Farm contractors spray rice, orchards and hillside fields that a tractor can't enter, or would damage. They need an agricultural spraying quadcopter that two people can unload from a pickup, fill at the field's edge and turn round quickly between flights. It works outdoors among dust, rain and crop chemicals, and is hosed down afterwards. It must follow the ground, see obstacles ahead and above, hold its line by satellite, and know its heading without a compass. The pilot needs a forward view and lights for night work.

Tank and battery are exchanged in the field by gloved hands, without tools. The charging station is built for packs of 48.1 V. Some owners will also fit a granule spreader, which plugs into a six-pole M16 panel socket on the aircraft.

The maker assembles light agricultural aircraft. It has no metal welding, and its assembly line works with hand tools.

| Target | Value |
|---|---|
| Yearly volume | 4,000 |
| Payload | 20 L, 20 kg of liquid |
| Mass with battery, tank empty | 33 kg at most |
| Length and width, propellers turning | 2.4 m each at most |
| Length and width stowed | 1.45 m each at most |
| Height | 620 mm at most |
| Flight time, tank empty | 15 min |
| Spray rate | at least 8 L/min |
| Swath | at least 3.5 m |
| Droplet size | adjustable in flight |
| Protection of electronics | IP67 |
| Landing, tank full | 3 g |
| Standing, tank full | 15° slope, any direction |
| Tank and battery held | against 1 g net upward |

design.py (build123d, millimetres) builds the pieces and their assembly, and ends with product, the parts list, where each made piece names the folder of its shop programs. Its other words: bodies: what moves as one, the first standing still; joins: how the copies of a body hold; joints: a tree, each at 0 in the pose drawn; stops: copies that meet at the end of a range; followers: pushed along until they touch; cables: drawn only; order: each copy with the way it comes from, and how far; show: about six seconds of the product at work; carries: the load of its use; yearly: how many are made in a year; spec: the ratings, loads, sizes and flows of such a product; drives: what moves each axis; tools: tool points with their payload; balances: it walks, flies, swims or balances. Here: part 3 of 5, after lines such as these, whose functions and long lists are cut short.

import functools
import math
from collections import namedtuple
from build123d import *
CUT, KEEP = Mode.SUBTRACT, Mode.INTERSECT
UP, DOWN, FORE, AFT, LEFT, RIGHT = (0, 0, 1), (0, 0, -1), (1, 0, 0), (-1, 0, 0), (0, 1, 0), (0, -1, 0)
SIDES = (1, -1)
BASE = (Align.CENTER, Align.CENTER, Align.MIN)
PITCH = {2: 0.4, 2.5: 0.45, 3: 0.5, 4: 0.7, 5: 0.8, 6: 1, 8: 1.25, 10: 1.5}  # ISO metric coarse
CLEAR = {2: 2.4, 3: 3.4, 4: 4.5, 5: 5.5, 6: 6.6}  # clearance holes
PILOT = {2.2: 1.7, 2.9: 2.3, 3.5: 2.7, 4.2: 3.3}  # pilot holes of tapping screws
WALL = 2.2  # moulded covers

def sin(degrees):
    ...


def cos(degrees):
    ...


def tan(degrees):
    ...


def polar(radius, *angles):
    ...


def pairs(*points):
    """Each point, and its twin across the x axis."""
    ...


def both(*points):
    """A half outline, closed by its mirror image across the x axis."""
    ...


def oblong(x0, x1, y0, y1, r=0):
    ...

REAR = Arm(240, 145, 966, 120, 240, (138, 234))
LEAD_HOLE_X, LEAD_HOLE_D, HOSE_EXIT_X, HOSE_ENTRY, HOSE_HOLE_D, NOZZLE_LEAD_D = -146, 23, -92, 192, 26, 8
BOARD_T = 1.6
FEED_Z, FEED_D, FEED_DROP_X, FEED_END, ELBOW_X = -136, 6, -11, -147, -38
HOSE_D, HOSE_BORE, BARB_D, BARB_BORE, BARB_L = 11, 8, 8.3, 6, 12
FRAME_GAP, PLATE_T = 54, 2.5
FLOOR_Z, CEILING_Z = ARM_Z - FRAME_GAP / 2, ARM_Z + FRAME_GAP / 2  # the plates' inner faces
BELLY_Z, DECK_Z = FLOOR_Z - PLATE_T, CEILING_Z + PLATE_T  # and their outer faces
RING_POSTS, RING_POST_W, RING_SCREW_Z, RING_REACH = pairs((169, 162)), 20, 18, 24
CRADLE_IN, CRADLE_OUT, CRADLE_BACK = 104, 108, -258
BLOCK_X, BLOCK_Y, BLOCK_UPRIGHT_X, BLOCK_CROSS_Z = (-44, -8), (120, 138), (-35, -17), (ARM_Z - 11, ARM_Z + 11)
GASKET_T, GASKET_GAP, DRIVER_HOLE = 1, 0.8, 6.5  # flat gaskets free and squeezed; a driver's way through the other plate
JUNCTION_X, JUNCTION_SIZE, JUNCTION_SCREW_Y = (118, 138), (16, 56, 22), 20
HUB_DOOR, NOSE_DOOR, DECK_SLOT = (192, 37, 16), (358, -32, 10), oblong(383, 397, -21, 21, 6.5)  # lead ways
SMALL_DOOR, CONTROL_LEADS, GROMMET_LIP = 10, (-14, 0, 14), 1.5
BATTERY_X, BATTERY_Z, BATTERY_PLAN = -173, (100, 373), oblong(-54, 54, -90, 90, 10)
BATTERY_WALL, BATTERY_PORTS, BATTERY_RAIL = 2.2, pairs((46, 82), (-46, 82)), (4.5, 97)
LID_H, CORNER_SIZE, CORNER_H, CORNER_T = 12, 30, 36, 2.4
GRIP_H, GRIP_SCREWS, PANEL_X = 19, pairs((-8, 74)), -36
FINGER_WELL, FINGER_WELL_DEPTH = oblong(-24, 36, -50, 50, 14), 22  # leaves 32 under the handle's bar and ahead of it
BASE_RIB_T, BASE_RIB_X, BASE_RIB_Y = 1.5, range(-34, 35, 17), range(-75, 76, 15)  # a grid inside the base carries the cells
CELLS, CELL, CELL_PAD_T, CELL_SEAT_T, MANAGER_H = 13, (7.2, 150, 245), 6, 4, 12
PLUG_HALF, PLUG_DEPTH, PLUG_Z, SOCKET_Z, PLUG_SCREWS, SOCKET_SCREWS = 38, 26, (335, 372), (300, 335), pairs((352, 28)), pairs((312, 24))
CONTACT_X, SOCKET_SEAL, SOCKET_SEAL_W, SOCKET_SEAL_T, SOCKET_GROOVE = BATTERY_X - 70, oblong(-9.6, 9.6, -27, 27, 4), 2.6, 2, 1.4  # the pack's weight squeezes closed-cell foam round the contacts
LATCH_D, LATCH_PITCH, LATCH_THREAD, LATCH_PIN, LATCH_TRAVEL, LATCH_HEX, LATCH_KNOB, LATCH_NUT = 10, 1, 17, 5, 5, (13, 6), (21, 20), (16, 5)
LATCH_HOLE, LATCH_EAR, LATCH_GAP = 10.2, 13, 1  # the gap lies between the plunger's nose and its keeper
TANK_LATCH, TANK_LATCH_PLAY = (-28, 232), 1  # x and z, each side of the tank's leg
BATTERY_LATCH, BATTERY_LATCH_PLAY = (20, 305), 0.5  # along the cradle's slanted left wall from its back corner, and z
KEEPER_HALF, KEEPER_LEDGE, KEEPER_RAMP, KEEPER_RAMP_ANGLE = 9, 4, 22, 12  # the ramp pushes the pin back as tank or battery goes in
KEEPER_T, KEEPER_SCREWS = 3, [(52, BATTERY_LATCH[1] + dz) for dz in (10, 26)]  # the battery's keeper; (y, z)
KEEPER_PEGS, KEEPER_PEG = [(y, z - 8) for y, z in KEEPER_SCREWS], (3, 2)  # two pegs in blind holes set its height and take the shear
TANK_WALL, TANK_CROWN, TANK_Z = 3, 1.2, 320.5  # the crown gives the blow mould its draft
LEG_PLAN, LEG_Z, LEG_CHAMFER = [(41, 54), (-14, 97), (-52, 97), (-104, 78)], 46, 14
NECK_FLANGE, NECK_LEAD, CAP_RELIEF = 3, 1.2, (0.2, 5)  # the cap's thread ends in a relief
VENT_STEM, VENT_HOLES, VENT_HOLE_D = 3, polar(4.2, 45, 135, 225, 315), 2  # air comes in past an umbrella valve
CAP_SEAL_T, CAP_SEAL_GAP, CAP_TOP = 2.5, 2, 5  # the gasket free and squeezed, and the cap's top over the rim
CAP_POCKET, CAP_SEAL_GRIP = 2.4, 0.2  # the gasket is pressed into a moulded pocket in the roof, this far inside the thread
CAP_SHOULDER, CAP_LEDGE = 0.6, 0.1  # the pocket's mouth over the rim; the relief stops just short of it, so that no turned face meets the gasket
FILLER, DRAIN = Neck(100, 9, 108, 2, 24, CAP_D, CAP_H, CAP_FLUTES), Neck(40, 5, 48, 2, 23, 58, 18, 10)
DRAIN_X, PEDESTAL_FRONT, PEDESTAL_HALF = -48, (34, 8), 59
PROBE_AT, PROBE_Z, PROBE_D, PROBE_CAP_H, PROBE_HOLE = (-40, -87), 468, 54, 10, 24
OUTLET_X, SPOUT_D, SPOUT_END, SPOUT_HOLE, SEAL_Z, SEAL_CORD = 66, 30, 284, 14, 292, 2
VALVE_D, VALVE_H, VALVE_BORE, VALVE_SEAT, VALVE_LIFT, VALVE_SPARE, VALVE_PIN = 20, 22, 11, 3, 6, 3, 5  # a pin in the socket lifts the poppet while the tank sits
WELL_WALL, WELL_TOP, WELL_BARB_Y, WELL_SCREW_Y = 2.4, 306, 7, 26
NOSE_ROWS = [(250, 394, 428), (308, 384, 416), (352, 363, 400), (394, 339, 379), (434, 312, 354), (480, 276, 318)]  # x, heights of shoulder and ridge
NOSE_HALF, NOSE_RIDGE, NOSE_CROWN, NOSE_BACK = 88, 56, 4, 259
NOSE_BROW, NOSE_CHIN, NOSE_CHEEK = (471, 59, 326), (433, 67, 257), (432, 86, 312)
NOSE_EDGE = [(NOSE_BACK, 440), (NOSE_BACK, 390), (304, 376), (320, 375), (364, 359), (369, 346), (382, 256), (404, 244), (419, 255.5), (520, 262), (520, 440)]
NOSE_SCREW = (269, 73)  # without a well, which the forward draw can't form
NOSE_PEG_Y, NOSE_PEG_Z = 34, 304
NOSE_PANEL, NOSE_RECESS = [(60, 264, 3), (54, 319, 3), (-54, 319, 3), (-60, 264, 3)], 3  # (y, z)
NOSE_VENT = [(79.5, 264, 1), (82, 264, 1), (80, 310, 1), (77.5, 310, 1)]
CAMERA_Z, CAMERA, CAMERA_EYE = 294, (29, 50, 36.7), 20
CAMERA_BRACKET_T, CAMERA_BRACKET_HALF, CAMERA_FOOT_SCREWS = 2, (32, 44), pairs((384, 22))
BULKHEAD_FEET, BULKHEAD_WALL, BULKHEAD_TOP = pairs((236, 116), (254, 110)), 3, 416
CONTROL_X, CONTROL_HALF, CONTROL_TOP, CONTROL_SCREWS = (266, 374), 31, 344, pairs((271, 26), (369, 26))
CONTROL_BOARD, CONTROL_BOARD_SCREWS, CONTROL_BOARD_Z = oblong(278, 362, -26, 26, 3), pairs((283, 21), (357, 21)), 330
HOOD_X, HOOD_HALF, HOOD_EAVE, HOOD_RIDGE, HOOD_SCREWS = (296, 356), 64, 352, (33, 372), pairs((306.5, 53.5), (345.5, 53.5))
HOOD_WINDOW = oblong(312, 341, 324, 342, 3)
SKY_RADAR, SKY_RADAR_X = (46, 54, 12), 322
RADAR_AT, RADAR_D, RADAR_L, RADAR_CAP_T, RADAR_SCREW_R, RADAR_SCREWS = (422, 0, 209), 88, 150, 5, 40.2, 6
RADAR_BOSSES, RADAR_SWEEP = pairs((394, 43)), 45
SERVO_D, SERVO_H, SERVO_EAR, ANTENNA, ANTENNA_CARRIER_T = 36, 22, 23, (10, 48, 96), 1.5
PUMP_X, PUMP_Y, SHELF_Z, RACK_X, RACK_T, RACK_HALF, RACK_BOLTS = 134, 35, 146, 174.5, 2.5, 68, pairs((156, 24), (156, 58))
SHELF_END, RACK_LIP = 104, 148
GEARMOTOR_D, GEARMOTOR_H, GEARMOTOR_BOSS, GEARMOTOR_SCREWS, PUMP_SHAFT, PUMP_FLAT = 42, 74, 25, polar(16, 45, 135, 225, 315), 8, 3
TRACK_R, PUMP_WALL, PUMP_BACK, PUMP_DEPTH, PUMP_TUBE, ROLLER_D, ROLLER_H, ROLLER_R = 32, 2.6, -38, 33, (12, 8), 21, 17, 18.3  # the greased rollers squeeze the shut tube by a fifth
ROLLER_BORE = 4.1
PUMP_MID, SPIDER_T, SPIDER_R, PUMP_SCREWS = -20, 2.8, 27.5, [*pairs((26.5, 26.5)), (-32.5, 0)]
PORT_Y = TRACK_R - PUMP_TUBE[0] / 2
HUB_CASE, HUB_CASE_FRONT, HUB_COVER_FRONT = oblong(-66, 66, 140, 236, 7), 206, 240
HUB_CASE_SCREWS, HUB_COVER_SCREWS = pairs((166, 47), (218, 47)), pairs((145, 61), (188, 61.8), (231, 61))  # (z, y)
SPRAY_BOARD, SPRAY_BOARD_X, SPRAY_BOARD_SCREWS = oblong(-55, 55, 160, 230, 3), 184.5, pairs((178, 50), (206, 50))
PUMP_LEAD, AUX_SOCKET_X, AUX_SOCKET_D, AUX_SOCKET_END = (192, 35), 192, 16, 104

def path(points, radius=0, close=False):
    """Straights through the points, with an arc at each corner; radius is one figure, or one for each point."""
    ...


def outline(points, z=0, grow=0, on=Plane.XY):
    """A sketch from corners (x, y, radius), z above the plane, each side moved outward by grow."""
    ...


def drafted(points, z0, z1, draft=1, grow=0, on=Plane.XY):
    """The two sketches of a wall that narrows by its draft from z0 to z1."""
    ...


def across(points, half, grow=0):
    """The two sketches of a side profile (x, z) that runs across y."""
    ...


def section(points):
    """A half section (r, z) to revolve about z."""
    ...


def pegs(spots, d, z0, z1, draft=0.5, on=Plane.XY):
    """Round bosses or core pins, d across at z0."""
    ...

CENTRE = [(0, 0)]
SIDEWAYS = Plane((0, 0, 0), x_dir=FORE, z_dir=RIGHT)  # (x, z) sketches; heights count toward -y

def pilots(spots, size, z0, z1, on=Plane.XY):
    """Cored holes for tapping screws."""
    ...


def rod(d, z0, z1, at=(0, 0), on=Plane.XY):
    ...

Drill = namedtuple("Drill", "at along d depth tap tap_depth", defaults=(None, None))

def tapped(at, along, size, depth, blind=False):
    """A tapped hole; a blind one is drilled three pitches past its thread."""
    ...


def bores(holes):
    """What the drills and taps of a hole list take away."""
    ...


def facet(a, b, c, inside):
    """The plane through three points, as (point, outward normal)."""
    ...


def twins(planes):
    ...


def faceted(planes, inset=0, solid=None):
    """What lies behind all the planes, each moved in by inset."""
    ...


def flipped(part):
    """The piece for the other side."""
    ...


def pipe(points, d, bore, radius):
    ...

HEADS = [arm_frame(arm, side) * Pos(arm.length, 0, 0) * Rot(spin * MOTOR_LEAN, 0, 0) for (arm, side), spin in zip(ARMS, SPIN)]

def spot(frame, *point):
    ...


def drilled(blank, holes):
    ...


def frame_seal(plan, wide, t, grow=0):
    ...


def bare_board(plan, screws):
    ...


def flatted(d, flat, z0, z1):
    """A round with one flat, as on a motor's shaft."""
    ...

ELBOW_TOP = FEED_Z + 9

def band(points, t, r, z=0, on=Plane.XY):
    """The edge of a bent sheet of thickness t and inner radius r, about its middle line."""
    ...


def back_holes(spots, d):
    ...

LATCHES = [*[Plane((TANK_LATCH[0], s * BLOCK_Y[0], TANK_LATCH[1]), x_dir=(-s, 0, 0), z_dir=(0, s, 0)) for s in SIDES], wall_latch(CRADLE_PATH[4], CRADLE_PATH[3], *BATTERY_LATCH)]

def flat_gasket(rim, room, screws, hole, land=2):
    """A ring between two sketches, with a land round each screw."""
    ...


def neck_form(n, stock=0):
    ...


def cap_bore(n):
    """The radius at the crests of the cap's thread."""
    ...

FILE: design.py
def cap_form(n, stock=0):
    """A cap, from the neck's rim at z = 0; its seal lies between."""
    r, out, roof, shoulder = n.thread / 2, n.cap / 2, CAP_SEAL_GAP, CAP_SHOULDER
    skirt, top, relief, ledge = CAP_TOP - n.cap_h, CAP_TOP, shoulder - CAP_RELIEF[1], shoulder - CAP_LEDGE
    moulded = [(r - n.pitch * 0.55 - stock, skirt), (r - n.pitch * 0.55 - stock - 0.25, shoulder)]
    turned = [(r, skirt), (r, relief), (r + CAP_RELIEF[0], relief), (r + CAP_RELIEF[0], ledge), (cap_bore(n), ledge), (cap_bore(n), shoulder)]
    with BuildPart() as cap:
        loft([Face(Wire.make_circle(r + 3 - g, Plane.XY.offset(z))) for z, g in ((skirt, 0), (top, 0.25))])
        flute = Solid.make_loft([f.outer_wire() for f in drafted(oblong(r + 1, out, -2, 2, 1.5), skirt, top - 0.5, 1.5)])
        add([Rot(0, 0, k * 360 / n.flutes) * flute for k in range(n.flutes)])
        revolve(section([(0, skirt), *(moulded if stock else turned), (r - CAP_POCKET + 0.05, shoulder), (r - CAP_POCKET, roof), (0, roof)]), mode=CUT)
        revolve(section([(out * 0.38, top), (out * 0.39, top - 0.6), (out * 0.41, top - 0.6), (out * 0.42, top)]), mode=CUT)
        if n is FILLER:
            add(rod(VENT_STEM, roof, top) + pegs(VENT_HOLES, VENT_HOLE_D, roof, top, 0), mode=CUT)
    return cap.part


def cap_seal(n):
    with BuildPart() as seal:
        Cylinder(n.thread / 2 - CAP_POCKET + CAP_SEAL_GRIP, CAP_SEAL_T, align=BASE)
        Hole(n.stub / 2 - 3)
    return seal.part


def make_filler_neck():
    return neck_form(FILLER)


def make_port_neck():
    return neck_form(DRAIN)


def make_filler_cap():
    return cap_form(FILLER)


def make_drain_cap():
    return cap_form(DRAIN)


def make_filler_seal():
    return cap_seal(FILLER)


def make_port_seal():
    return cap_seal(DRAIN)


def make_vent_valve():
    roof, stem = CAP_SEAL_GAP, VENT_STEM / 2 + 0.1
    return lathe_form([(0, roof - 1.5), (7, roof - 0.6), (7, roof), (stem, roof), (stem, CAP_TOP), (stem + 0.7, CAP_TOP), (1, CAP_TOP + 2), (0, CAP_TOP + 2)])


SPOUT_L, SEAL_AT = TANK_Z - SPOUT_END, TANK_Z - SEAL_Z
SEAL_ROOT = SPOUT_D / 2 - 0.78 * SEAL_CORD
SPOUT_PROFILE = [(SPOUT_D / 2 - 1.3, SPOUT_L), (SPOUT_D / 2 - 0.25, SPOUT_L - 2), (SPOUT_D / 2 - 0.25, 0), (SPOUT_HOLE / 2 - 0.02, 0), (SPOUT_HOLE / 2 - 0.02, -5), (6.5, -5), (6.5, -18), (5.5, -19)]
SPOUT_BORE, SEAL_GROOVE = 9, 2.7
VALVE_POCKET = [(VALVE_D / 2 + 0.5, SPOUT_L), (VALVE_D / 2, SPOUT_L - 0.5), (VALVE_D / 2, SPOUT_L - VALVE_H), (SPOUT_BORE / 2, SPOUT_L - VALVE_H)]
POPPET_Z = SPOUT_END + VALVE_SEAT + VALVE_LIFT


def make_tank_spout():
    with BuildPart() as spout:
        revolve(section([*VALVE_POCKET[::-1], *SPOUT_PROFILE, (SPOUT_BORE / 2, SPOUT_PROFILE[-1][1])]))
        revolve(section(oblong(SEAL_ROOT, SPOUT_D, SEAL_AT - SEAL_GROOVE / 2, SEAL_AT + SEAL_GROOVE / 2)), mode=CUT)
    return spout.part


def make_valve_body():
    r, bore, seat, top = VALVE_D / 2 + 0.02, VALVE_BORE / 2, SPOUT_END + VALVE_SEAT, SPOUT_END + VALVE_H
    return lathe_form([(bore, SPOUT_END), (r, SPOUT_END), (r, top), (bore, top), (bore, top - 1), (r - 0.8, top - 1), (r - 0.8, seat), (bore, seat)])


def make_valve_poppet():
    top = SPOUT_END + VALVE_H - 1 - VALVE_SPARE
    with BuildPart() as poppet:
        add(rod(VALVE_BORE + 2, POPPET_Z, POPPET_Z + 2))
        for angle in (0, 120, 240):
            extrude(outline(oblong(0, VALVE_D / 2 - 0.9, -0.5, 0.5), POPPET_Z + 1, on=Plane.XY.rotated((0, 0, angle))), top - POPPET_Z - 1)
    return poppet.part


def make_tank_keeper():
    """From the pin's axis on the tank's wall; y is up, z outward."""
    notch, high = LATCH_PIN / 2 + TANK_LATCH_PLAY, BLOCK_Y[0] - LATCH_THREAD - LATCH_GAP - LEG_PLAN[1][1]
    knee, top = -notch - KEEPER_LEDGE, notch + 2
    with BuildPart() as keeper:
        loft(drafted(oblong(-KEEPER_HALF, KEEPER_HALF, knee - KEEPER_RAMP, top, 2), 0, high, 1))
        loft(drafted(oblong(-notch, notch, -notch, top + notch, notch - 0.5), 0, high, -0.6), mode=CUT)
        add(faceted([((0, knee, high), (0, -sin(KEEPER_RAMP_ANGLE), cos(KEEPER_RAMP_ANGLE)))]), mode=KEEP)
    return keeper.part


WELL_FLOOR = FLOOR_Z + 3
WELL_BARBS, WELL_BARB_END = pairs((0, WELL_BARB_Y)), BELLY_Z - 14


def make_tank_socket():
    r = SPOUT_D / 2
    with BuildPart() as socket:
        loft(drafted(oblong(-r - WELL_WALL - 0.2, r + WELL_WALL + 0.2, -WELL_SCREW_Y - 6, WELL_SCREW_Y + 6, 9), FLOOR_Z, WELL_FLOOR, 2))
        revolve(section([(r - 0.27, WELL_FLOOR), (r + WELL_WALL, WELL_FLOOR), (r + WELL_WALL - 0.4, WELL_TOP), (r + 0.9, WELL_TOP), (r + 0.1, WELL_TOP - 3)]))
        loft(drafted(oblong(-r - 0.5, r + 0.5, -1.2, 1.2), WELL_FLOOR, SPOUT_END - 2, 0.6))
        add(pegs(CENTRE, VALVE_PIN + 0.6, WELL_FLOOR, POPPET_Z, 0.55))
        add(pegs(WELL_BARBS, BARB_D + 0.3, FLOOR_Z, WELL_BARB_END, 0.6))
        add(pegs(WELL_BARBS, BARB_BORE, WELL_FLOOR, WELL_BARB_END, 0.6) + pegs(pairs((0, WELL_SCREW_Y)), CLEAR[4], FLOOR_Z, WELL_FLOOR, 0), mode=CUT)
    return socket.part


SUCTION_PATH = [(OUTLET_X, 0, TANK_Z + 6), (OUTLET_X, 0, 372), (10, 0, 372), (10, 0, 200), (DRAIN_X, 0, 130), (DRAIN_X, 0, LEG_Z + 30)]


def make_suction_hose():
    return pipe(SUCTION_PATH, 18, 12, 26)


def make_suction_strainer():
    with BuildPart() as strainer:
        revolve(section([(12.5, 0), (14, 0), (14, 26), (6.5, 30), (6.5, 42), (4.5, 42), (4.5, 28), (12.5, 24)]))
    return strainer.part


def make_level_probe():
    r, plug = PROBE_D / 2, PROBE_HOLE / 2 - GROMMET_LIP + 0.2
    with BuildPart() as probe:
        revolve(section([(0, -400), (5, -400), (5, -14), (plug, -9), (plug, 0), (r, 0), (r, PROBE_CAP_H - 1.5), (r - 2, PROBE_CAP_H), (0, PROBE_CAP_H)]))
        loft(drafted(oblong(-19, 19, -11, 11, 7), PROBE_CAP_H, PROBE_CAP_H + 3, 20))
    return probe.part


# ======== Battery

def battery_section():
    """The shell's outline and the outline of its room: fluted broad faces, a rail on each narrow one, and a screw port in each corner."""
    flutes = [p for y in (8, 46, 58) for p in ((54, y - 3), (53.2, y - 2), (53.2, y + 2), (54, y + 3))]
    quarter = [*flutes, (54, 90, 10), (BATTERY_RAIL[0], 90), (BATTERY_RAIL[0], BATTERY_RAIL[1], 1)]
    x, y, rib = 54 - BATTERY_WALL, 90 - BATTERY_WALL, KEEPER_SCREWS[0][0]
    inner = [(x - 0.8, 22), (x - 2.2, 24), (x - 2.2, 32), (x, 34), (x, 41), (x - 0.8, 42), (x - 0.8, rib - 5), (x - 2.4, rib - 3.5), (x - 2.4, rib + 3.5), (x - 0.8, rib + 5), (x - 0.8, 62), (x, 63), (x, 78, 1), (42, 78, 3), (42, y, 1), (2.3, y), (2.3, BATTERY_RAIL[1] - BATTERY_WALL)]
    return [both(*q, *[(-p[0], *p[1:]) for p in q[::-1]]) for q in (quarter, inner)]


SHELL_H = BATTERY_Z[1] - BATTERY_Z[0]
SHELL_HOLES = [tapped((-54, y, z - BATTERY_Z[0]), FORE, 4, 4.4) for z, y in PLUG_SCREWS] + [Drill((-54, 0, PLUG_SCREWS[0][0] + 2 - BATTERY_Z[0]), FORE, 22, 4)]
SHELL_HOLES += [tapped((-54, y, z - BATTERY_Z[0]), FORE, 3, 4.6) for y, z in KEEPER_SCREWS]
SHELL_HOLES += [Drill((-54, y, z - BATTERY_Z[0]), FORE, KEEPER_PEG[0], KEEPER_PEG[1] + 0.5) for y, z in KEEPER_PEGS]


def make_battery_shell():
    outer, inner = battery_section()
    with BuildPart() as shell:
        extrude(outline(outer), SHELL_H)
        extrude(outline(inner), SHELL_H, mode=CUT)
        add(pegs(BATTERY_PORTS, PILOT[4.2], 0, SHELL_H, 0) + bores(SHELL_HOLES), mode=CUT)
    return shell.part


def make_battery_gasket():
    quarter = [BATTERY_PLAN[1], (BATTERY_RAIL[0], BATTERY_PLAN[1][1]), (*BATTERY_RAIL, 1)]
    return flat_gasket(outline(both(*quarter, *[(-p[0], *p[1:]) for p in quarter[::-1]])), outline(BATTERY_PLAN, grow=-4), BATTERY_PORTS, CLEAR[4], 3.5)


def battery_lid(top):
    with BuildPart() as lid:
        loft([outline(BATTERY_PLAN, z, g) for z, g in ((0, 0), (LID_H - 1.5, -0.2), (LID_H, -1.5))], ruled=True)
        loft(drafted(BATTERY_PLAN, 0, LID_H - WALL, 1, -WALL), mode=CUT)
        for s in SIDES:
            loft(drafted(oblong(-BATTERY_RAIL[0], BATTERY_RAIL[0], *sorted((s * 89, s * BATTERY_RAIL[1]))), 0, 3, 20))
        add(pegs(BATTERY_PORTS, 8.4, 0, LID_H - WALL, -0.5) + pegs([(1.03 * x, 1.017 * y) for x, y in BATTERY_PORTS], 7.6, 0, LID_H - WALL, -0.5))
        add(pegs(BATTERY_PORTS, CLEAR[4], 0, LID_H, -0.5), mode=CUT)
        if top:
            floor = LID_H - FINGER_WELL_DEPTH
            loft(drafted(FINGER_WELL, LID_H, floor - WALL, 3, WALL))
            loft(drafted(FINGER_WELL, LID_H, floor, 3), mode=CUT)
            add(pegs(GRIP_SCREWS, CLEAR[4], LID_H - WALL, LID_H, 0) + rod(10, LID_H - WALL, LID_H, (PANEL_X, 0)), mode=CUT)
        else:
            (long_x, long_y), t = (v - WALL / 2 for v in BATTERY_PLAN[1][:2]), BASE_RIB_T / 2
            for rib in [oblong(x - t, x + t, -long_y, long_y) for x in BASE_RIB_X] + [oblong(-long_x, long_x, y - t, y + t) for y in BASE_RIB_Y]:
                loft(drafted(rib, LID_H - WALL, 0, 0.6))
    return lid.part


def make_battery_top():
    return battery_lid(True)


def make_battery_base():
    return battery_lid(False)


def make_battery_corner():
    edge, inner = CORNER_SIZE - 8, 8.05
    def plan(out):
        return [(-edge, -edge), (out, -edge), (out, out, 10 + out - inner), (-edge, out)]
    with BuildPart() as corner:
        loft([outline(plan(inner + CORNER_T), z, g) for z, g in ((CORNER_T - CORNER_H, 0.7), (0, 0.1), (CORNER_T, -1.6))], ruled=True)
        loft(drafted([(-60, -60), (inner, -60), (inner, inner, 10), (-60, inner)], 0, -CORNER_H, -1), mode=CUT)
        add(faceted([(Vector(-7, -7, 0), Vector(cos(2), cos(2), -0.05))]), mode=CUT)
        add(rod(CLEAR[4], 0, CORNER_T), mode=CUT)
    return corner.part


def make_battery_handle():
    x, span = GRIP_SCREWS[0][0], 86
    plan = oblong(x - 12, x + 12, -span, span, 6)
    with BuildPart() as handle:
        loft([outline(plan, z, g) for z, g in ((0, 0), (GRIP_H - 2, -0.4), (GRIP_H, -2.2))], ruled=True)
        loft(drafted(plan, 0, GRIP_H - 2.8, 1.2, -2.8), mode=CUT)
        loft(drafted([(-62, -1), (62, -1), (54, 10, 4), (-54, 10, 4)], x - 20, x + 20, 0, on=Plane.YZ), mode=CUT)
        add(pegs(GRIP_SCREWS, 8.4, 0, GRIP_H - 2.8, -0.5))
        add(pegs(GRIP_SCREWS, PILOT[4.2], 0, GRIP_H - 3, 0.5), mode=CUT)
    return handle.part


PACK_BACK = Plane((BATTERY_X - 54, 0, 0), x_dir=RIGHT, z_dir=AFT)  # (-y, z) sketches
KEEPER_HOLES = [(-y, z) for y, z in KEEPER_SCREWS]


def make_battery_keeper():
    """A strap with a hollow tooth, whose face is square to the plunger."""
    latch, (u, top) = LATCHES[2], KEEPER_HOLES[1]
    knee = latch.from_local_coords((0, -LATCH_PIN / 2 - BATTERY_LATCH_PLAY - KEEPER_LEDGE, -LATCH_THREAD - LATCH_GAP))
    front = [(knee, latch.z_dir), (knee, latch.z_dir + Vector(DOWN) * tan(KEEPER_RAMP_ANGLE))]
    foot = knee.Z - KEEPER_RAMP - KEEPER_LEDGE
    tooth = oblong(u - KEEPER_HALF, u + KEEPER_HALF, foot, knee.Z + KEEPER_LEDGE, 2)
    with BuildPart() as core:
        loft(drafted(tooth, 0, 20, 1, -KEEPER_T, PACK_BACK))
        add(faceted(front, KEEPER_T), mode=KEEP)
    with BuildPart() as keeper:
        loft(drafted(tooth, 0, 20, 0.6, on=PACK_BACK))
        add(faceted(front), mode=KEEP)
        loft(drafted(oblong(u - KEEPER_HALF, u + KEEPER_HALF, foot, top + 6, 2), 0, KEEPER_T, 0.6, on=PACK_BACK))
        add(core.part, mode=CUT)
        add(pegs(KEEPER_HOLES, CLEAR[3], 0, KEEPER_T, 0, PACK_BACK), mode=CUT)
        add(pegs([(-y, z) for y, z in KEEPER_PEGS], KEEPER_PEG[0] - 0.1, 0, -KEEPER_PEG[1], 10, PACK_BACK))
    return keeper.part


STACK_T = CELLS * CELL[0]


def make_cell_stack():
    with BuildPart() as stack:
        Box(STACK_T - 1, CELL[1] - 4, CELL[2] - 4, align=BASE)
        with GridLocations(CELL[0], 0, CELLS, 1):
            add(Solid.extrude(outline(oblong(-CELL[0] / 2, CELL[0] / 2, -CELL[1] / 2, CELL[1] / 2, 2)), (0, 0, CELL[2])))
    return stack.part


def make_cell_pad():
    with BuildPart() as pad:
        extrude(outline(oblong(-20, 20, -110, 110, 6)), CELL_PAD_T)
    return pad.part


def make_cell_seat():
    with BuildPart() as seat_pad:
        extrude(outline(oblong(-44, 44, -72, 72, 6)), CELL_SEAT_T)
    return seat_pad.part


def block(plan, z0, z1, holes=(), edge=0):
    """A bought unit's case, with its holes."""
    with BuildPart() as unit:
        loft([outline(plan, z, g) for z, g in ([(z0, 0), (z1 - math.copysign(edge, z1 - z0), 0), (z1, -edge)] if edge else [(z0, 0), (z1, 0)])], ruled=True)
        if holes:
            add(list(holes), mode=CUT)
    return unit.part


def make_battery_plug():
    back = BATTERY_X - 54
    with BuildPart() as plug:
        add(block(oblong(back - PLUG_DEPTH, back, -PLUG_HALF, PLUG_HALF, 3), *PLUG_Z, edge=3))
        with Locations((CONTACT_X, 0, PLUG_Z[0] + 8)), GridLocations(0, 8.5, 1, 6):  # the live contacts lie deep in slots
            Box(12.4, 2.06, 16, mode=CUT)
        for z, y in PLUG_SCREWS:
            add(rod(CLEAR[4], back - PLUG_DEPTH, back, (y, z), Plane.YZ) + rod(8, back - PLUG_DEPTH, back - 8, (y, z), Plane.YZ), mode=CUT)
    return plug.part


def make_battery_socket():
    groove = frame_seal(SOCKET_SEAL, SOCKET_SEAL_W + 0.4, SOCKET_GROOVE, 0.2)
    with BuildPart() as socket:
        add(block(oblong(CRADLE_BACK, BATTERY_X - 59, -PLUG_HALF - 1, PLUG_HALF + 1, 2), *SOCKET_Z))
        with Locations((CONTACT_X, 0, SOCKET_Z[1] + 7)), GridLocations(0, 8.5, 1, 6):
            Box(12, 2, 14)
        with Locations((CONTACT_X, 0, SOCKET_Z[1] - SOCKET_GROOVE)):
            add(groove, mode=CUT)
        add(back_holes(SOCKET_SCREWS, 4), mode=CUT)
    return socket.part


def make_socket_seal():
    return frame_seal(SOCKET_SEAL, SOCKET_SEAL_W, SOCKET_SEAL_T)


# ======== Nose

NOSE_FACE = facet(NOSE_BROW, (NOSE_BROW[0], 0, NOSE_BROW[2]), NOSE_CHIN, (300, 0, 330))
CAMERA_AT = Vector(NOSE_BROW[0] + (NOSE_BROW[2] - CAMERA_Z) * NOSE_FACE[1].Z / NOSE_FACE[1].X, 0, CAMERA_Z)
CAMERA_PLANE = Plane(CAMERA_AT - NOSE_FACE[1] * (CAMERA[0] + 6), x_dir=LEFT, z_dir=NOSE_FACE[1])  # the camera's back


@functools.cache
def nose_form(wall=0):
    """The nose cover's outer form before its lower edge is cut, or with a wall the room inside it."""
    rows = []
    for k, (x, shoulder, ridge) in enumerate(NOSE_ROWS):
        a, b = NOSE_ROWS[max(k - 1, 0)], NOSE_ROWS[min(k + 1, len(NOSE_ROWS) - 1)]
        sink, half = wall * math.hypot(1, (b[2] - a[2]) / (b[0] - a[0])), NOSE_HALF - wall - (x - NOSE_ROWS[0][0]) * tan(0.7)
        corners = [(half, 200), (half, shoulder - sink * 0.55, 6 - wall), (NOSE_RIDGE - wall * 0.3, ridge - sink, 8 - wall)]
        rows.append(outline([*corners, (0, ridge + NOSE_CROWN - sink, 500), *[(-p[0], *p[1:]) for p in corners[::-1]]], x, on=Plane.YZ))
    with BuildPart() as form:
        loft(rows)
    return faceted(twins([NOSE_FACE, facet(NOSE_BROW, NOSE_CHIN, NOSE_CHEEK, (300, 0, 330))]), wall, form.part.solid())


@functools.cache
def nose_screw(side):
    """Where a rear screw passes through the cover: a plane on its inner face, looking outward."""
    point, normal = max(nose_form(WALL).find_intersection_points(Axis((NOSE_SCREW[0], NOSE_SCREW[1], 300), UP)), key=lambda hit: hit[0].Z)
    return Plane((point.X, side * point.Y, point.Z), z_dir=(normal.X, side * normal.Y, normal.Z))


def nose_holes():
    return [Drill(tuple(p.origin + p.z_dir * WALL), tuple(-p.z_dir), CLEAR[3], WALL + 1) for p in map(nose_screw, SIDES)]


EYE_WINDOW = [(y, CAMERA_Z + z, 3) for y, z in ((14, 1), (8, 10), (-8, 10), (-14, 1), (-8, -9), (8, -9))]


def front_panel(plan, grow, depth, draft=3):
    """A patch of the nose's face, from a depth behind it outward."""
    point, normal = NOSE_FACE
    patch = Solid.make_loft([f.outer_wire() for f in drafted(plan, 480, 425, draft, grow + 25 * tan(draft), Plane.YZ)])
    return faceted([(point - normal * depth, -normal)], solid=patch)


@functools.cache
def nose_moulding():
    with BuildPart() as pins:
        add(pegs([(s * NOSE_PEG_Y, NOSE_PEG_Z) for s in SIDES], 4.4, 414, 470, -0.5, Plane.YZ))
        add(faceted([NOSE_FACE], NOSE_RECESS + 1), mode=KEEP)
    with BuildPart() as recess:
        add(front_panel(NOSE_PANEL, 0, NOSE_RECESS))
        add(faceted([NOSE_FACE], 0.8, front_panel(EYE_WINDOW, 6, 2 * NOSE_RECESS, -8)), mode=CUT)
    with BuildPart() as cover:
        add(nose_form())
        add(nose_form(WALL), mode=CUT)
        add(faceted([NOSE_FACE], 1, front_panel(NOSE_PANEL, WALL, NOSE_RECESS + WALL)))
        add(recess.part, mode=CUT)
        for s in SIDES:
            loft(drafted([(s * y, z, r) for y, z, r in NOSE_VENT], 405, 460, -0.6, on=Plane.YZ), mode=CUT)
        loft(across(NOSE_EDGE, 100), mode=KEEP)
        add(pins.part)
        loft(drafted(EYE_WINDOW, 436, 470, -3, on=Plane.YZ), mode=CUT)
    return cover.part


def make_nose_cover():
    return drilled(nose_moulding(), nose_holes())


def bulkhead_form(wall):
    mid, seat = (270, 0, 330), nose_screw(1)
    faces = [facet((216, 128, DECK_Z), (262, 116, DECK_Z), (236, 112, 362), mid), facet((236, 112, 362), (282, 100, 357), (255, 83, 391), mid),
             (seat.origin - seat.z_dir * 1.5, seat.z_dir), (Vector(0, 0, BULKHEAD_TOP), Vector(UP))]
    return faceted([(Vector(0, 0, DECK_Z), Vector(DOWN)), (Vector(200, 0, 0), Vector(AFT)), (Vector(320, 0, 0), Vector(FORE))], solid=faceted(twins(faces), wall))


BULKHEAD_PLAN = both((288, 62), (305, 84), (262, 120), (262, 140), (203, 140), (260, 86))


def insert_pad(side, wall):
    """The raised seat of a rear screw, or with a wall the room under it."""
    seat, (x, y) = nose_screw(side), NOSE_SCREW
    post = Solid.make_loft([f.outer_wire() for f in drafted(oblong(x - 7, x + 7, side * (y - 2) - 7.5, side * (y - 2) + 7.5), 378, 415, 1, -wall)])
    return faceted([(seat.origin - seat.z_dir * (0.25 + 4 * bool(wall)), seat.z_dir), (Vector(0, 0, BULKHEAD_TOP - 6 - wall), Vector(UP))], solid=post)


def bulkhead_holes():
    return [Drill(tuple(p.origin), tuple(-p.z_dir), 4, 6) for p in map(nose_screw, SIDES)]


@functools.cache
def bulkhead_moulding():
    with BuildPart() as feet:
        add(pegs(BULKHEAD_FEET, 7, DECK_Z, 380, -0.5))
        add(bulkhead_form(1), mode=KEEP)
    with BuildPart() as bulkhead:
        add([bulkhead_form(0), *[insert_pad(s, 0) for s in SIDES]])
        add([bulkhead_form(BULKHEAD_WALL), *[insert_pad(s, BULKHEAD_WALL) for s in SIDES]], mode=CUT)
        add(feet.part)
        loft(drafted(BULKHEAD_PLAN, DECK_Z, BULKHEAD_TOP + 1, 0.7, 0.6), mode=KEEP)
        add(pilots(BULKHEAD_FEET, 2.9, DECK_Z, DECK_Z + 20), mode=CUT)
    return bulkhead.part


def make_nose_bulkhead():
    return drilled(bulkhead_moulding(), bulkhead_holes())


CAMERA_SCREWS = [(s * 18, 0) for s in SIDES]


def camera_bracket_path():
    t, up = CAMERA_BRACKET_T, CAMERA_PLANE.y_dir
    mid = CAMERA_PLANE.origin - CAMERA_PLANE.z_dir * t / 2
    heel = mid - up * (mid.Z - FLOOR_Z - t / 2) / up.Z
    return [(CAMERA_FOOT_SCREWS[0][0] - 7, heel.Z), (heel.X, heel.Z), ((mid + up * 14).X, (mid + up * 14).Z)]

def make_camera_bracket():
    foot, wide = CAMERA_BRACKET_HALF
    peg = Axis((400, 0, NOSE_PEG_Z), FORE).intersect(CAMERA_PLANE.offset(-CAMERA_BRACKET_T / 2))
    rise = CAMERA_PLANE.to_local_coords(Vector(peg)).Y
    with BuildPart() as bracket:
        extrude(band(camera_bracket_path(), CAMERA_BRACKET_T, 3, -wide, SIDEWAYS), 2 * wide, dir=RIGHT)
        for s in SIDES:
            extrude(outline(oblong(*sorted((s * foot, s * 60)), -70, rise - 9), 2, on=CAMERA_PLANE), -40, mode=CUT)
            extrude(outline(oblong(s * NOSE_PEG_Y - 2.5, s * NOSE_PEG_Y + 2.5, rise - 3.4, rise + 3.4, 2.4), 0, on=CAMERA_PLANE), -CAMERA_BRACKET_T, mode=CUT)
        add(pegs(CAMERA_FOOT_SCREWS, CLEAR[4], FLOOR_Z, FLOOR_Z + CAMERA_BRACKET_T, 0) + pegs(CAMERA_SCREWS, CLEAR[3], 0, -CAMERA_BRACKET_T, 0, CAMERA_PLANE), mode=CUT)
    return bracket.part


def make_pilot_camera():
    deep, wide, high = CAMERA
    with BuildPart() as camera:
        add(block(oblong(-wide / 2, wide / 2, -high / 2, high / 2, 6), 0, deep - 5, pegs(CAMERA_SCREWS, 3, 0, 7, 0), 3))
        revolve(section([(0, deep - 5), (CAMERA_EYE / 2 + 4, deep - 5), (CAMERA_EYE / 2 + 4, deep), (7, deep), (6.5, deep + 2), (0, deep + 2.5)]))
    return camera.part


CONTROL_PLAN, CONTROL_Z = oblong(*CONTROL_X, -CONTROL_HALF, CONTROL_HALF, 5), DECK_Z + GASKET_GAP
CONTROL_HOLES = [*[tapped((x, y, CONTROL_Z), UP, 3, 7, blind=True) for x, y in CONTROL_SCREWS], *[tapped((x, y, CONTROL_BOARD_Z + BOARD_T), UP, 3, 6, blind=True) for x, y in CONTROL_BOARD_SCREWS],
                 *[Drill((CONTROL_X[1], y, DECK_Z + 9), AFT, SMALL_DOOR, 4) for y in CONTROL_LEADS]]


@functools.cache
def control_casting():
    roof = CONTROL_TOP - 2.2
    with BuildPart() as case:
        loft([outline(CONTROL_PLAN, z, g) for z, g in ((CONTROL_Z, 0), (CONTROL_TOP - 3, -0.5), (CONTROL_TOP, -3))], ruled=True)
        for y in range(-24, 25, 6):
            loft(drafted(oblong(CONTROL_X[0] + 5, CONTROL_X[1] - 5, y - 1.2, y + 1.2), CONTROL_TOP, CONTROL_TOP + 4, 5))
        loft([outline(CONTROL_PLAN, z, g - 2) for z, g in ((CONTROL_Z, 0), (roof - 1.7, -0.9), (roof, -2.2))], ruled=True, mode=CUT)
        add(pegs(CONTROL_SCREWS, 6.8, CONTROL_Z, roof + 0.5, -1.2) + pegs(CONTROL_BOARD_SCREWS, 6.2, CONTROL_BOARD_Z + BOARD_T, roof, -2.5))
    return case.part


def make_control_case():
    return drilled(control_casting(), CONTROL_HOLES)


def make_control_gasket():
    return flat_gasket(outline(CONTROL_PLAN), outline(CONTROL_PLAN, grow=-3), CONTROL_SCREWS, CLEAR[3])


def make_control_board():
    return bare_board(CONTROL_BOARD, CONTROL_BOARD_SCREWS)


SKY_RADAR_SCREWS = pairs((SKY_RADAR_X, 18))


def hood_form(wall):
    (x0, x1), (half, top), mid = HOOD_X, HOOD_RIDGE, (326, 0, 330)
    sides = [(Vector(0, HOOD_HALF, DECK_Z), Vector(0, cos(1.5), sin(1.5))), facet((0, HOOD_HALF, HOOD_EAVE), (9, HOOD_HALF, HOOD_EAVE), (0, half, top), mid), (Vector(0, 0, top), Vector(UP)),
             (Vector(x0, 0, DECK_Z), Vector(-cos(1.5), 0, sin(1.5))), (Vector(x1, 0, DECK_Z), Vector(cos(1.5), 0, sin(1.5)))]
    return faceted([(Vector(0, 0, DECK_Z), Vector(DOWN))], solid=faceted(twins(sides), wall))


def hood_arch():
    return Solid.make_loft([f.outer_wire() for f in drafted([(-35, DECK_Z - 1), (35, DECK_Z - 1), (33, CONTROL_TOP + 10, 5), (-33, CONTROL_TOP + 10, 5)], 280, 370, 0, on=Plane.YZ)])


def hood_windows():
    """The side cores that form the windows."""
    return [Solid.extrude(outline(HOOD_WINDOW, s * (HOOD_HALF - 4), on=SIDEWAYS), (0, -30 * s, 0)) for s in SIDES]


@functools.cache
def hood_moulding():
    with BuildPart() as feet:
        add(pegs(HOOD_SCREWS, 5.6, DECK_Z, 380, -0.5))
        add(hood_form(1), mode=KEEP)
    with BuildPart() as hood:
        add(hood_form(0))
        add([hood_form(WALL), hood_arch()], mode=CUT)
        add(feet.part)
        add(pilots(HOOD_SCREWS, 2.9, DECK_Z, DECK_Z + 22) + pegs(SKY_RADAR_SCREWS, CLEAR[3], HOOD_RIDGE[1] - WALL, HOOD_RIDGE[1], 0), mode=CUT)
    return hood.part


def make_control_hood():
    with BuildPart() as hood:
        add(hood_moulding())
        add(hood_windows(), mode=CUT)
    return hood.part


# ======== Front radar: z runs from the drum's left end to the cap on its right

RADAR = Plane((RADAR_AT[0], RADAR_L / 2, RADAR_AT[2]), x_dir=FORE, z_dir=RIGHT)
RADAR_RIM = RADAR_L - RADAR_CAP_T
DRUM_L = RADAR_RIM - GASKET_GAP
RIM_SCREWS = polar(RADAR_SCREW_R, *range(0, 360, 360 // RADAR_SCREWS))
DRUM_BOSSES = [(x - RADAR_AT[0], y - RADAR_L / 2) for x, y in RADAR_BOSSES]
UPWARD = Plane((0, 0, 0), x_dir=FORE, z_dir=LEFT)  # up, in the drum's coordinates
SERVO_FOOT = RADAR_L - 10
SERVO_FACE = SERVO_FOOT - SERVO_H - 3
SERVO_EARS, HORN_SCREWS = pairs((0, SERVO_EAR)), pairs((0, 8))
ANTENNA_SCREWS = [(0, SERVO_FACE - d) for d in (30, 80)]
ANTENNA_X, RADAR_CAP_RIB = 12, oblong(-27, 27, -SERVO_EAR, SERVO_EAR, 6)
SERVO_SEAT = [oblong(-27, 27, y - 0.8, y + 0.8) for y in (-8, 8)]  # ribs on which the servo's back bears


@functools.cache
def drum_core():
    """The side core that forms the room and the rim."""
    with BuildPart() as room:
        add(pegs(CENTRE, RADAR_D - 3.6, DRUM_L, WALL, 0.5))
        for k in range(RADAR_SCREWS):
            loft(drafted(oblong(RADAR_SCREW_R - 2.1, RADAR_D, -2.1, 2.1, 1.9), DRUM_L, WALL, -0.5, on=Plane.XY.rotated((0, 0, k * 360 / RADAR_SCREWS))), mode=CUT)
        add(pilots(RIM_SCREWS, 2.2, DRUM_L, DRUM_L - 10))
        extrude(outline(oblong(-48, 48, -48, 48), DRUM_L), 30)
    return room.part


DRUM_LEAD = Plane((-RADAR_D / 2 * cos(30), RADAR_D / 2 * sin(30), RADAR_L / 2 - NOSE_DOOR[1]), z_dir=(cos(30), -sin(30), 0))
DRUM_HOLES = [Drill(tuple(DRUM_LEAD.origin), tuple(DRUM_LEAD.z_dir), 8, 4)]


@functools.cache
def drum_moulding():
    top = BELLY_Z - RADAR_AT[2]
    with BuildPart() as drum:
        revolve(section([(0, -0.7), (RADAR_D / 2 - 0.8, -0.7, 4), (RADAR_D / 2, DRUM_L), (0, DRUM_L)]))
        add(faceted(twins([(Vector(0, 0, -0.5), Vector(0, sin(0.7), -cos(0.7)))])), mode=KEEP)
        add(pegs(DRUM_BOSSES, 9, top, 20, -1, UPWARD))
        add(pegs(DRUM_BOSSES, PILOT[4.2], top, top - 14, 0.5, UPWARD), mode=CUT)
    return drum.part


def make_radar_drum():
    return drilled(drum_moulding().cut(drum_core()), DRUM_HOLES)


def make_radar_cap():
    r = RADAR_D / 2
    with BuildPart() as cap:
        revolve(section([(0, RADAR_L), (r - 0.2, RADAR_L, 1.2), (r, RADAR_RIM), (r - 2.2, RADAR_RIM), (r - 2.4, RADAR_L - WALL), (0, RADAR_L - WALL)]))
        loft(drafted(RADAR_CAP_RIB, RADAR_L - WALL, SERVO_FOOT + 0.5, 1.5, 0.8))
        loft(drafted(RADAR_CAP_RIB, RADAR_L - WALL, SERVO_FOOT + 0.5, -1.5, -0.8), mode=CUT)
        for rib in SERVO_SEAT:
            loft(drafted(rib, RADAR_L - WALL, SERVO_FOOT, 1))
        add(pegs(RIM_SCREWS, 6.4, RADAR_RIM, RADAR_L - WALL, -1) + pegs(SERVO_EARS, 6, SERVO_FOOT, RADAR_L - WALL, -2))
        add(pegs(RIM_SCREWS, 4.6, RADAR_L - 2, RADAR_L, -2) + pegs(RIM_SCREWS, 2.5, RADAR_RIM, RADAR_L - 2, 0) + pegs(SERVO_EARS, PILOT[2.9], SERVO_FOOT, RADAR_L - 1.8, 0), mode=CUT)
    return cap.part


def make_radar_gasket():
    return flat_gasket(*[Face(Wire.make_circle(RADAR_D / 2 - inset)) for inset in (0, 3)], RIM_SCREWS, 2.5)


def make_radar_servo():
    with BuildPart() as servo:
        extrude(outline(oblong(-5, 5, -SERVO_EAR - 5, SERVO_EAR + 5, 4.5), SERVO_FOOT - 2.5), 2.5)
        add(rod(SERVO_D, SERVO_FOOT - SERVO_H, SERVO_FOOT))
        add(pegs(SERVO_EARS, 3.2, SERVO_FOOT - 2.5, SERVO_FOOT, 0) + rod(24.1, SERVO_FOOT - SERVO_H, SERVO_FOOT - 10), mode=CUT)
    return servo.part


def make_servo_output():
    with BuildPart() as output:
        add(rod(24, SERVO_FACE, SERVO_FOOT - 10))
        add(pegs(HORN_SCREWS, 3, SERVO_FACE, SERVO_FACE + 7, 0), mode=CUT)
    return output.part


CARRIER_PATH = [(-8, SERVO_FACE - ANTENNA_CARRIER_T / 2), (ANTENNA_X - ANTENNA_CARRIER_T / 2, SERVO_FACE - ANTENNA_CARRIER_T / 2), (ANTENNA_X - ANTENNA_CARRIER_T / 2, SERVO_FACE - 90)]


def make_antenna_carrier():
    with BuildPart() as carrier:
        extrude(band(CARRIER_PATH, ANTENNA_CARRIER_T, 2, -15, SIDEWAYS), 30, dir=RIGHT)
        add(pegs(HORN_SCREWS, CLEAR[3], SERVO_FACE, SERVO_FACE - 2, 0) + pegs(ANTENNA_SCREWS, CLEAR[3], ANTENNA_X, ANTENNA_X - 2, 0, Plane.YZ), mode=CUT)
    return carrier.part


def make_radar_antenna():
    deep, wide, long = ANTENNA
    with BuildPart() as antenna:
        extrude(outline(oblong(-wide / 2, wide / 2, SERVO_FACE - 6 - long, SERVO_FACE - 6, 4), ANTENNA_X, on=Plane.YZ), deep)
        add(pegs(ANTENNA_SCREWS, 3, ANTENNA_X, ANTENNA_X + 7, 0, Plane.YZ), mode=CUT)
    return antenna.part


# ======== Pumps and spray hub; a pump's origin lies on its motor's face

PUMPS = [Pos(PUMP_X, s * PUMP_Y, SHELF_Z) for s in SIDES]
RACK_PATH = [(RACK_LIP, BELLY_Z - RACK_T / 2), (RACK_X - RACK_T / 2, BELLY_Z - RACK_T / 2), (RACK_X - RACK_T / 2, SHELF_Z - RACK_T / 2), (SHELF_END, SHELF_Z - RACK_T / 2)]


def upright_spots(spots):
    return [(y, z) for z, y in spots]


PUMP_LEADS = upright_spots(pairs(PUMP_LEAD))


def make_pump_rack():
    with BuildPart() as rack:
        extrude(band(RACK_PATH, RACK_T, 3, -RACK_HALF, SIDEWAYS), 2 * RACK_HALF, dir=RIGHT)
        add(pegs(RACK_BOLTS, CLEAR[4], BELLY_Z, BELLY_Z - RACK_T, 0), mode=CUT)
        add(pegs(upright_spots(HUB_CASE_SCREWS), CLEAR[3], RACK_X, RACK_X - RACK_T, 0, Plane.YZ) + pegs(PUMP_LEADS, SMALL_DOOR, RACK_X, RACK_X - RACK_T, 0, Plane.YZ), mode=CUT)
        with Locations(*PUMPS):
            add(pegs(GEARMOTOR_SCREWS, CLEAR[4], 0, -RACK_T, 0) + rod(GEARMOTOR_BOSS - 2.8, 0, -RACK_T), mode=CUT)
    return rack.part


PUMP_ROOF = -RACK_T - 3
PUMP_HOLES = [Drill((PUMP_BACK, s * PORT_Y, PUMP_MID), FORE, BARB_D + 0.2, 4) for s in SIDES]
PUMP_ROOM = both((TRACK_R, TRACK_R, TRACK_R - 0.5), (PUMP_BACK + PUMP_WALL, TRACK_R, 1))
PUMP_COVER = oblong(PUMP_BACK, TRACK_R + PUMP_WALL, -TRACK_R - PUMP_WALL, TRACK_R + PUMP_WALL, 6)


@functools.cache
def pump_moulding():
    with BuildPart() as housing:
        loft(drafted(PUMP_ROOM, -PUMP_DEPTH, -RACK_T, 0.6, PUMP_WALL + 0.2))
        loft(drafted(PUMP_ROOM, -PUMP_DEPTH, PUMP_ROOF, 0.6, 0.2), mode=CUT)
        add(pegs(PUMP_SCREWS[:2], 7, -PUMP_DEPTH, -18, 0.6) + pegs(PUMP_SCREWS[2:], 6.2, -PUMP_DEPTH, PUMP_ROOF, -0.5))
        for _, y in PUMP_SCREWS[:2]:
            loft(drafted(oblong(32, 36, -1.2, 1.2), -PUMP_DEPTH, -18, 0.6, on=Plane.XY.rotated((0, 0, math.copysign(45, y)))))
        add(pilots(PUMP_SCREWS[:2], 2.9, -PUMP_DEPTH, 12.5 - PUMP_DEPTH) + pilots(PUMP_SCREWS[2:], 2.9, -PUMP_DEPTH, 20 - PUMP_DEPTH), mode=CUT)
        add(pegs(GEARMOTOR_SCREWS, CLEAR[4], -RACK_T, PUMP_ROOF, 0) + rod(PUMP_SHAFT + 1, -RACK_T, PUMP_ROOF), mode=CUT)
    return housing.part


def make_pump_housing():
    return drilled(pump_moulding(), PUMP_HOLES)


def make_pump_cover():
    under = -PUMP_DEPTH - 2.4
    with BuildPart() as cover:
        loft(drafted(PUMP_COVER, -PUMP_DEPTH, under, 3))
        revolve(section([(20, under), (20.2, under - 3), (21.6, under - 3), (21.8, under)]))
        add(pegs(PUMP_SCREWS, CLEAR[3], -PUMP_DEPTH, under, 0), mode=CUT)
    return cover.part


ROLLERS = polar(ROLLER_R, 0, 120, 240)
SPIDER_HALF = ROLLER_H / 2 + 0.25


def make_pump_spider():
    with BuildPart() as spider:
        add(pegs(CENTRE, 2 * SPIDER_R, SPIDER_HALF, SPIDER_HALF + SPIDER_T, 1) + pegs(CENTRE, 14, SPIDER_HALF, 0, 1))
        add([flatted(PUMP_SHAFT - 0.04, PUMP_FLAT - 0.02, -1, 15), *pegs(CENTRE, PUMP_SHAFT + 0.6, 0, 4, 2), *pegs(ROLLERS, 3.96, 0, 15, 0)], mode=CUT)
    return spider.part


def make_pump_roller():
    with BuildPart() as roller:
        Cylinder(ROLLER_D / 2, ROLLER_H)
        chamfer(roller.edges().filter_by(GeomType.CIRCLE), 0.5)
        Hole(ROLLER_BORE / 2)
    return roller.part


def make_pump_tube():
    end = PUMP_BACK + PUMP_WALL + 0.3
    return pipe([(end, PORT_Y, PUMP_MID), (PORT_Y, PORT_Y, PUMP_MID), (PORT_Y, -PORT_Y, PUMP_MID), (end, -PORT_Y, PUMP_MID)], *PUMP_TUBE, PORT_Y)


def make_hose_coupler():
    with BuildPart() as coupler:
        revolve(section([(BARB_BORE / 2, -BARB_L - 2), (BARB_D / 2, -BARB_L - 2), (BARB_D / 2, -2), (6.5, -2), (6.5, 0), (BARB_D / 2, 0), (BARB_D / 2, BARB_L), (BARB_BORE / 2, BARB_L)]))
    return coupler.part


def make_pump_motor():
    with BuildPart() as motor:
        revolve(section([(0, -2), (GEARMOTOR_BOSS / 2 - 1.5, -2), (GEARMOTOR_BOSS / 2 - 1.5, 0), (GEARMOTOR_D / 2, 0), (GEARMOTOR_D / 2, 34), (GEARMOTOR_D / 2 - 0.6, 34.5), (GEARMOTOR_D / 2, 35),
                         (GEARMOTOR_D / 2, GEARMOTOR_H, 2), (0, GEARMOTOR_H)]))
        add(pegs(GEARMOTOR_SCREWS, 4, 0, 8, 0) + rod(PUMP_SHAFT + 0.1, -2, 16), mode=CUT)
    return motor.part


def make_pump_shaft():
    with BuildPart() as shaft:
        add([*rod(PUMP_SHAFT, -7, 16), flatted(PUMP_SHAFT, PUMP_FLAT, PUMP_MID - SPIDER_HALF - SPIDER_T, -7)])
    return shaft.part


PORT_X, PORT_Z = PUMP_X + PUMP_BACK - 2.1, SHELF_Z + PUMP_MID


def make_feed_hose():
    y = PUMP_Y - PORT_Y
    return pipe([(OUTLET_X, WELL_BARB_Y, BELLY_Z - 1), (OUTLET_X, WELL_BARB_Y, 215), (58, y, 170), (58, y, PORT_Z), (PORT_X, y, PORT_Z)], HOSE_D, HOSE_BORE, 22)


def delivery_path():
    head, y = HEADS[2], PUMP_Y + PORT_Y
    inside = [(HOSE_ENTRY - 62, 0, -66), (HOSE_ENTRY + 14, 0, -11)]
    tip = [(HOSE_EXIT_X - 12, 0, -11), (ELBOW_X - 4, 0, -56), (ELBOW_X, 0, -90), (ELBOW_X, 0, ELBOW_TOP)]
    return [(PORT_X, y, PORT_Z), (58, y, PORT_Z), (62, 82, 172), *[spot(head, x - REAR.length, *p) for x, *p in inside], *[spot(head, *p) for p in tip]]


@functools.cache
def make_left_delivery_hose():
    return pipe(delivery_path(), HOSE_D, HOSE_BORE, 19)


def make_right_delivery_hose():
    return flipped(make_left_delivery_hose())


HUB_CASE_HOLES = [*[Drill((x, y, HUB_CASE[1][1]), DOWN, d, 4) for x, y, d in pairs(HUB_DOOR)], Drill((AUX_SOCKET_X, 0, HUB_CASE[0][1]), UP, AUX_SOCKET_D + 0.2, 4),
                  *[Drill((RACK_X, y, z), FORE, SMALL_DOOR, 4) for y, z in PUMP_LEADS]]


@functools.cache
def hub_case_moulding():
    floor, posts, feet, stands = RACK_X + WALL, *(upright_spots(s) for s in (HUB_COVER_SCREWS, HUB_CASE_SCREWS, SPRAY_BOARD_SCREWS))
    with BuildPart() as case:
        loft(drafted(HUB_CASE, HUB_CASE_FRONT, RACK_X, 0.6, on=Plane.YZ))
        loft(drafted(HUB_CASE, HUB_CASE_FRONT, floor, 0.6, -WALL, Plane.YZ), mode=CUT)
        add(pegs(posts, 6.2, HUB_CASE_FRONT, floor, -0.55, Plane.YZ) + pegs(feet + stands, 6, SPRAY_BOARD_X, floor, -1, Plane.YZ))
        add(pilots(posts, 2.9, HUB_CASE_FRONT, floor + 7, Plane.YZ) + pegs(feet, PILOT[2.9], RACK_X, SPRAY_BOARD_X - 1, 0, Plane.YZ) + pegs(stands, PILOT[2.9], SPRAY_BOARD_X, RACK_X + 1.5, 0, Plane.YZ), mode=CUT)
        add(pegs(posts, 3, RACK_X, floor + 5, 1, Plane.YZ), mode=CUT)
    return case.part


def make_spray_hub_case():
    return drilled(hub_case_moulding(), HUB_CASE_HOLES)


HUB_DOME = [(55, 152, 6), (55, 228, 6), (-55, 228, 6), (-55, 152, 6)]


def make_spray_hub_cover():
    flange = HUB_CASE_FRONT + 2.6
    with BuildPart() as cover:
        loft(drafted(HUB_CASE, HUB_CASE_FRONT, flange, 2, on=Plane.YZ))
        loft([outline(HUB_DOME, x, g, Plane.YZ) for x, g in ((flange, 1), (HUB_COVER_FRONT - 10, -1), (HUB_COVER_FRONT, -10))], ruled=True)
        loft([outline(HUB_DOME, x, g, Plane.YZ) for x, g in ((HUB_CASE_FRONT, -1), (HUB_COVER_FRONT - 11, -3.2), (HUB_COVER_FRONT - WALL, -11))], ruled=True, mode=CUT)
        add(pegs(upright_spots(HUB_COVER_SCREWS), CLEAR[3], HUB_CASE_FRONT, flange, 0, Plane.YZ), mode=CUT)
    return cover.part


def make_spray_hub_gasket():
    return flat_gasket(outline(HUB_CASE), outline(HUB_CASE, grow=-4), upright_spots(HUB_COVER_SCREWS), CLEAR[3])


def make_spray_board():
    return bare_board(SPRAY_BOARD, upright_spots(SPRAY_BOARD_SCREWS))


# ======== Standard parts

HEAD = {"ISO4762": {2: (3.8, 2, 1.5), 3: (5.5, 3, 2.5), 4: (7, 4, 3), 5: (8.5, 5, 4)}, "ISO7380": {3: (5.7, 1.65, 2), 4: (7.6, 2.2, 2.5), 5: (9.5, 2.75, 3), 6: (10.5, 3.3, 4)},
        "TAPPING": {2.2: (4.2, 1.83, 1.4), 2.9: (5.5, 2.41, 1.8), 3.5: (6.6, 2.9, 2.2), 4.2: (8, 3.49, 2.6)}}  # head diameter, height, key
NUT = {4: (7, 3.2, 5), 5: (8, 4.7, 6.2), 6: (10, 5.2, 7)}  # ISO 10511: across flats, hexagon's height, whole height


@functools.cache
def screw(name):
    kind, size = name.split()
    d, length = map(float, size.lstrip("M").split("x"))
    across_head, high, key = HEAD[kind][d]
    r, tip = across_head / 2, (0.8 * d, 0.1 * d) if kind == "TAPPING" else (0.12 * d, 0.38 * d)
    crown = {"ISO4762": [(r, 0.9 * high), (0.9 * r, high)], "ISO7380": [(r, 0.15 * high), (0.9 * r, 0.4 * high), (0.42 * r, high)], "TAPPING": [(r, 0.57 * high), (0.65 * r, high)]}[kind]
    with BuildPart() as part:
        revolve(section([(0, -length), (tip[1], -length), (d / 2, tip[0] - length), (d / 2, 0), (r, 0), *crown, (0, high)]))
        with BuildSketch(Plane.XY.offset(high)):
            if kind == "TAPPING":
                Rectangle(1.6 * key, 0.35 * key)
                Rectangle(0.35 * key, 1.6 * key)
            else:
                RegularPolygon(key / 2, 6, major_radius=False)
        extrude(amount=-0.55 * high, mode=CUT)
    return part.part


def hexagon(flats, high, bore, collar=0):
    with BuildPart() as nut:
        with BuildSketch():
            RegularPolygon(flats / 2, 6, major_radius=False)
        extrude(amount=high)
        if collar:
            add(pegs(CENTRE, 0.94 * flats, high, collar, 15))
        Hole(bore / 2)
    return nut.part


def lock_nut(d):
    return hexagon(NUT[d][0], NUT[d][1], d, NUT[d][2])


def ring(bore, outside, z0, z1):
    with BuildPart() as part:
        revolve(section(oblong(bore / 2, outside / 2, z0, z1)))
    return part.part


def lathe_form(points):
    with BuildPart() as part:
        revolve(section(points))
    return part.part


def o_ring(bore, cord):
    with BuildPart() as part:
        Torus((bore + cord) / 2, cord / 2)
    return part.part


def grommet(hole, sheet):
    r, lip = hole / 2, GROMMET_LIP
    return lathe_form([(r - lip, -lip), (r + lip, -lip), (r + lip, 0), (r + 0.1, 0), (r + 0.1, sheet), (r + lip, sheet), (r + lip, sheet + lip), (r - lip, sheet + lip)])


def make_slot_grommet():
    with BuildPart() as rubber:
        extrude(outline(DECK_SLOT, grow=0.1), PLATE_T)
        for z in (-GROMMET_LIP, PLATE_T):
            extrude(outline(DECK_SLOT, z, GROMMET_LIP), GROMMET_LIP)
        extrude(outline(DECK_SLOT, -GROMMET_LIP, -GROMMET_LIP), PLATE_T + 2 * GROMMET_LIP, mode=CUT)
    return rubber.part


def bush(hole, bore, length):
    """A rubber sleeve that is pushed into a hole as far as its flange."""
    r = hole / 2
    return lathe_form([(bore / 2, -GROMMET_LIP), (r + GROMMET_LIP, -GROMMET_LIP), (r + GROMMET_LIP, 0), (r + 0.2, 0), (r + 0.2, length), (bore / 2, length)])


def make_hose_clamp():
    r = HOSE_D / 2 - 0.2
    with BuildPart() as clamp:
        Cylinder(r + 0.6, 5)
        with Locations((r + 1.5, 0, 0)):
            Box(3, 4, 5)
        Hole(r)
    return clamp.part


def make_strap_eye():
    z = RING_SCREW_Z
    with BuildPart() as eye:
        for s in SIDES:
            extrude(outline(oblong(-5, 5, *sorted((s * (z - 10), s * (z + 5))), 4)), 2.5)
        way_round = path([(0, z - 6.2, 1), (0, z - 6.2, RING_REACH - 2), (0, 6.2 - z, RING_REACH - 2), (0, 6.2 - z, 1)], 11)
        with BuildSketch(Plane(way_round @ 0, z_dir=way_round % 0)):
            Circle(2)
        sweep(path=way_round)
        add(pegs(pairs((0, z)), CLEAR[4], 0, 2.5, 0), mode=CUT)
    return eye.part


def make_latch_body():
    with BuildPart() as body:
        Cylinder(LATCH_D / 2, LATCH_THREAD, align=(Align.CENTER, Align.CENTER, Align.MAX))
        chamfer(body.edges().group_by(Axis.Z)[0], 0.6 * LATCH_PITCH)
        with BuildSketch():
            RegularPolygon(LATCH_HEX[0] / 2, 6, major_radius=False)
        extrude(amount=LATCH_HEX[1])
        Hole(LATCH_PIN / 2 + 0.03)
    return body.part


def make_latch_pin():
    (r, high), pin, tip, low = (LATCH_KNOB[0] / 2, LATCH_KNOB[1]), LATCH_PIN / 2, -LATCH_THREAD - LATCH_TRAVEL, LATCH_HEX[1] + 0.3
    knob = [(0.62 * r, low), (0.62 * r, low + 0.4 * high, 6), (1.08 * r, low + 0.65 * high, 2.5), (0.6 * r, low + high, 8), (0, low + high)]
    return lathe_form([(0, tip), (pin - 0.4, tip), (pin, tip + 0.4), (pin, low), *knob])


def taps(spots, d, z0, z1, on=Plane.XY, male=False, pitch=None):
    """The threads of a bought unit."""
    return [{"male": male, "d": d, "pitch": pitch or PITCH[d], "from": list(on.from_local_coords((x, y, z0))), "to": list(on.from_local_coords((x, y, z1)))} for x, y in spots]


def make_junction():
    wide, long, high = JUNCTION_SIZE
    return block(oblong(-wide / 2, wide / 2, -long / 2, long / 2, 3), 0, high, pegs(pairs((0, JUNCTION_SCREW_Y)), 3, 0, 7, 0), 2)


def sensor_case(size, screws):
    return block(oblong(-size[0] / 2, size[0] / 2, -size[1] / 2, size[1] / 2, 5), 0, size[2], pegs(screws, 3, 0, 7, 0), 2.5)
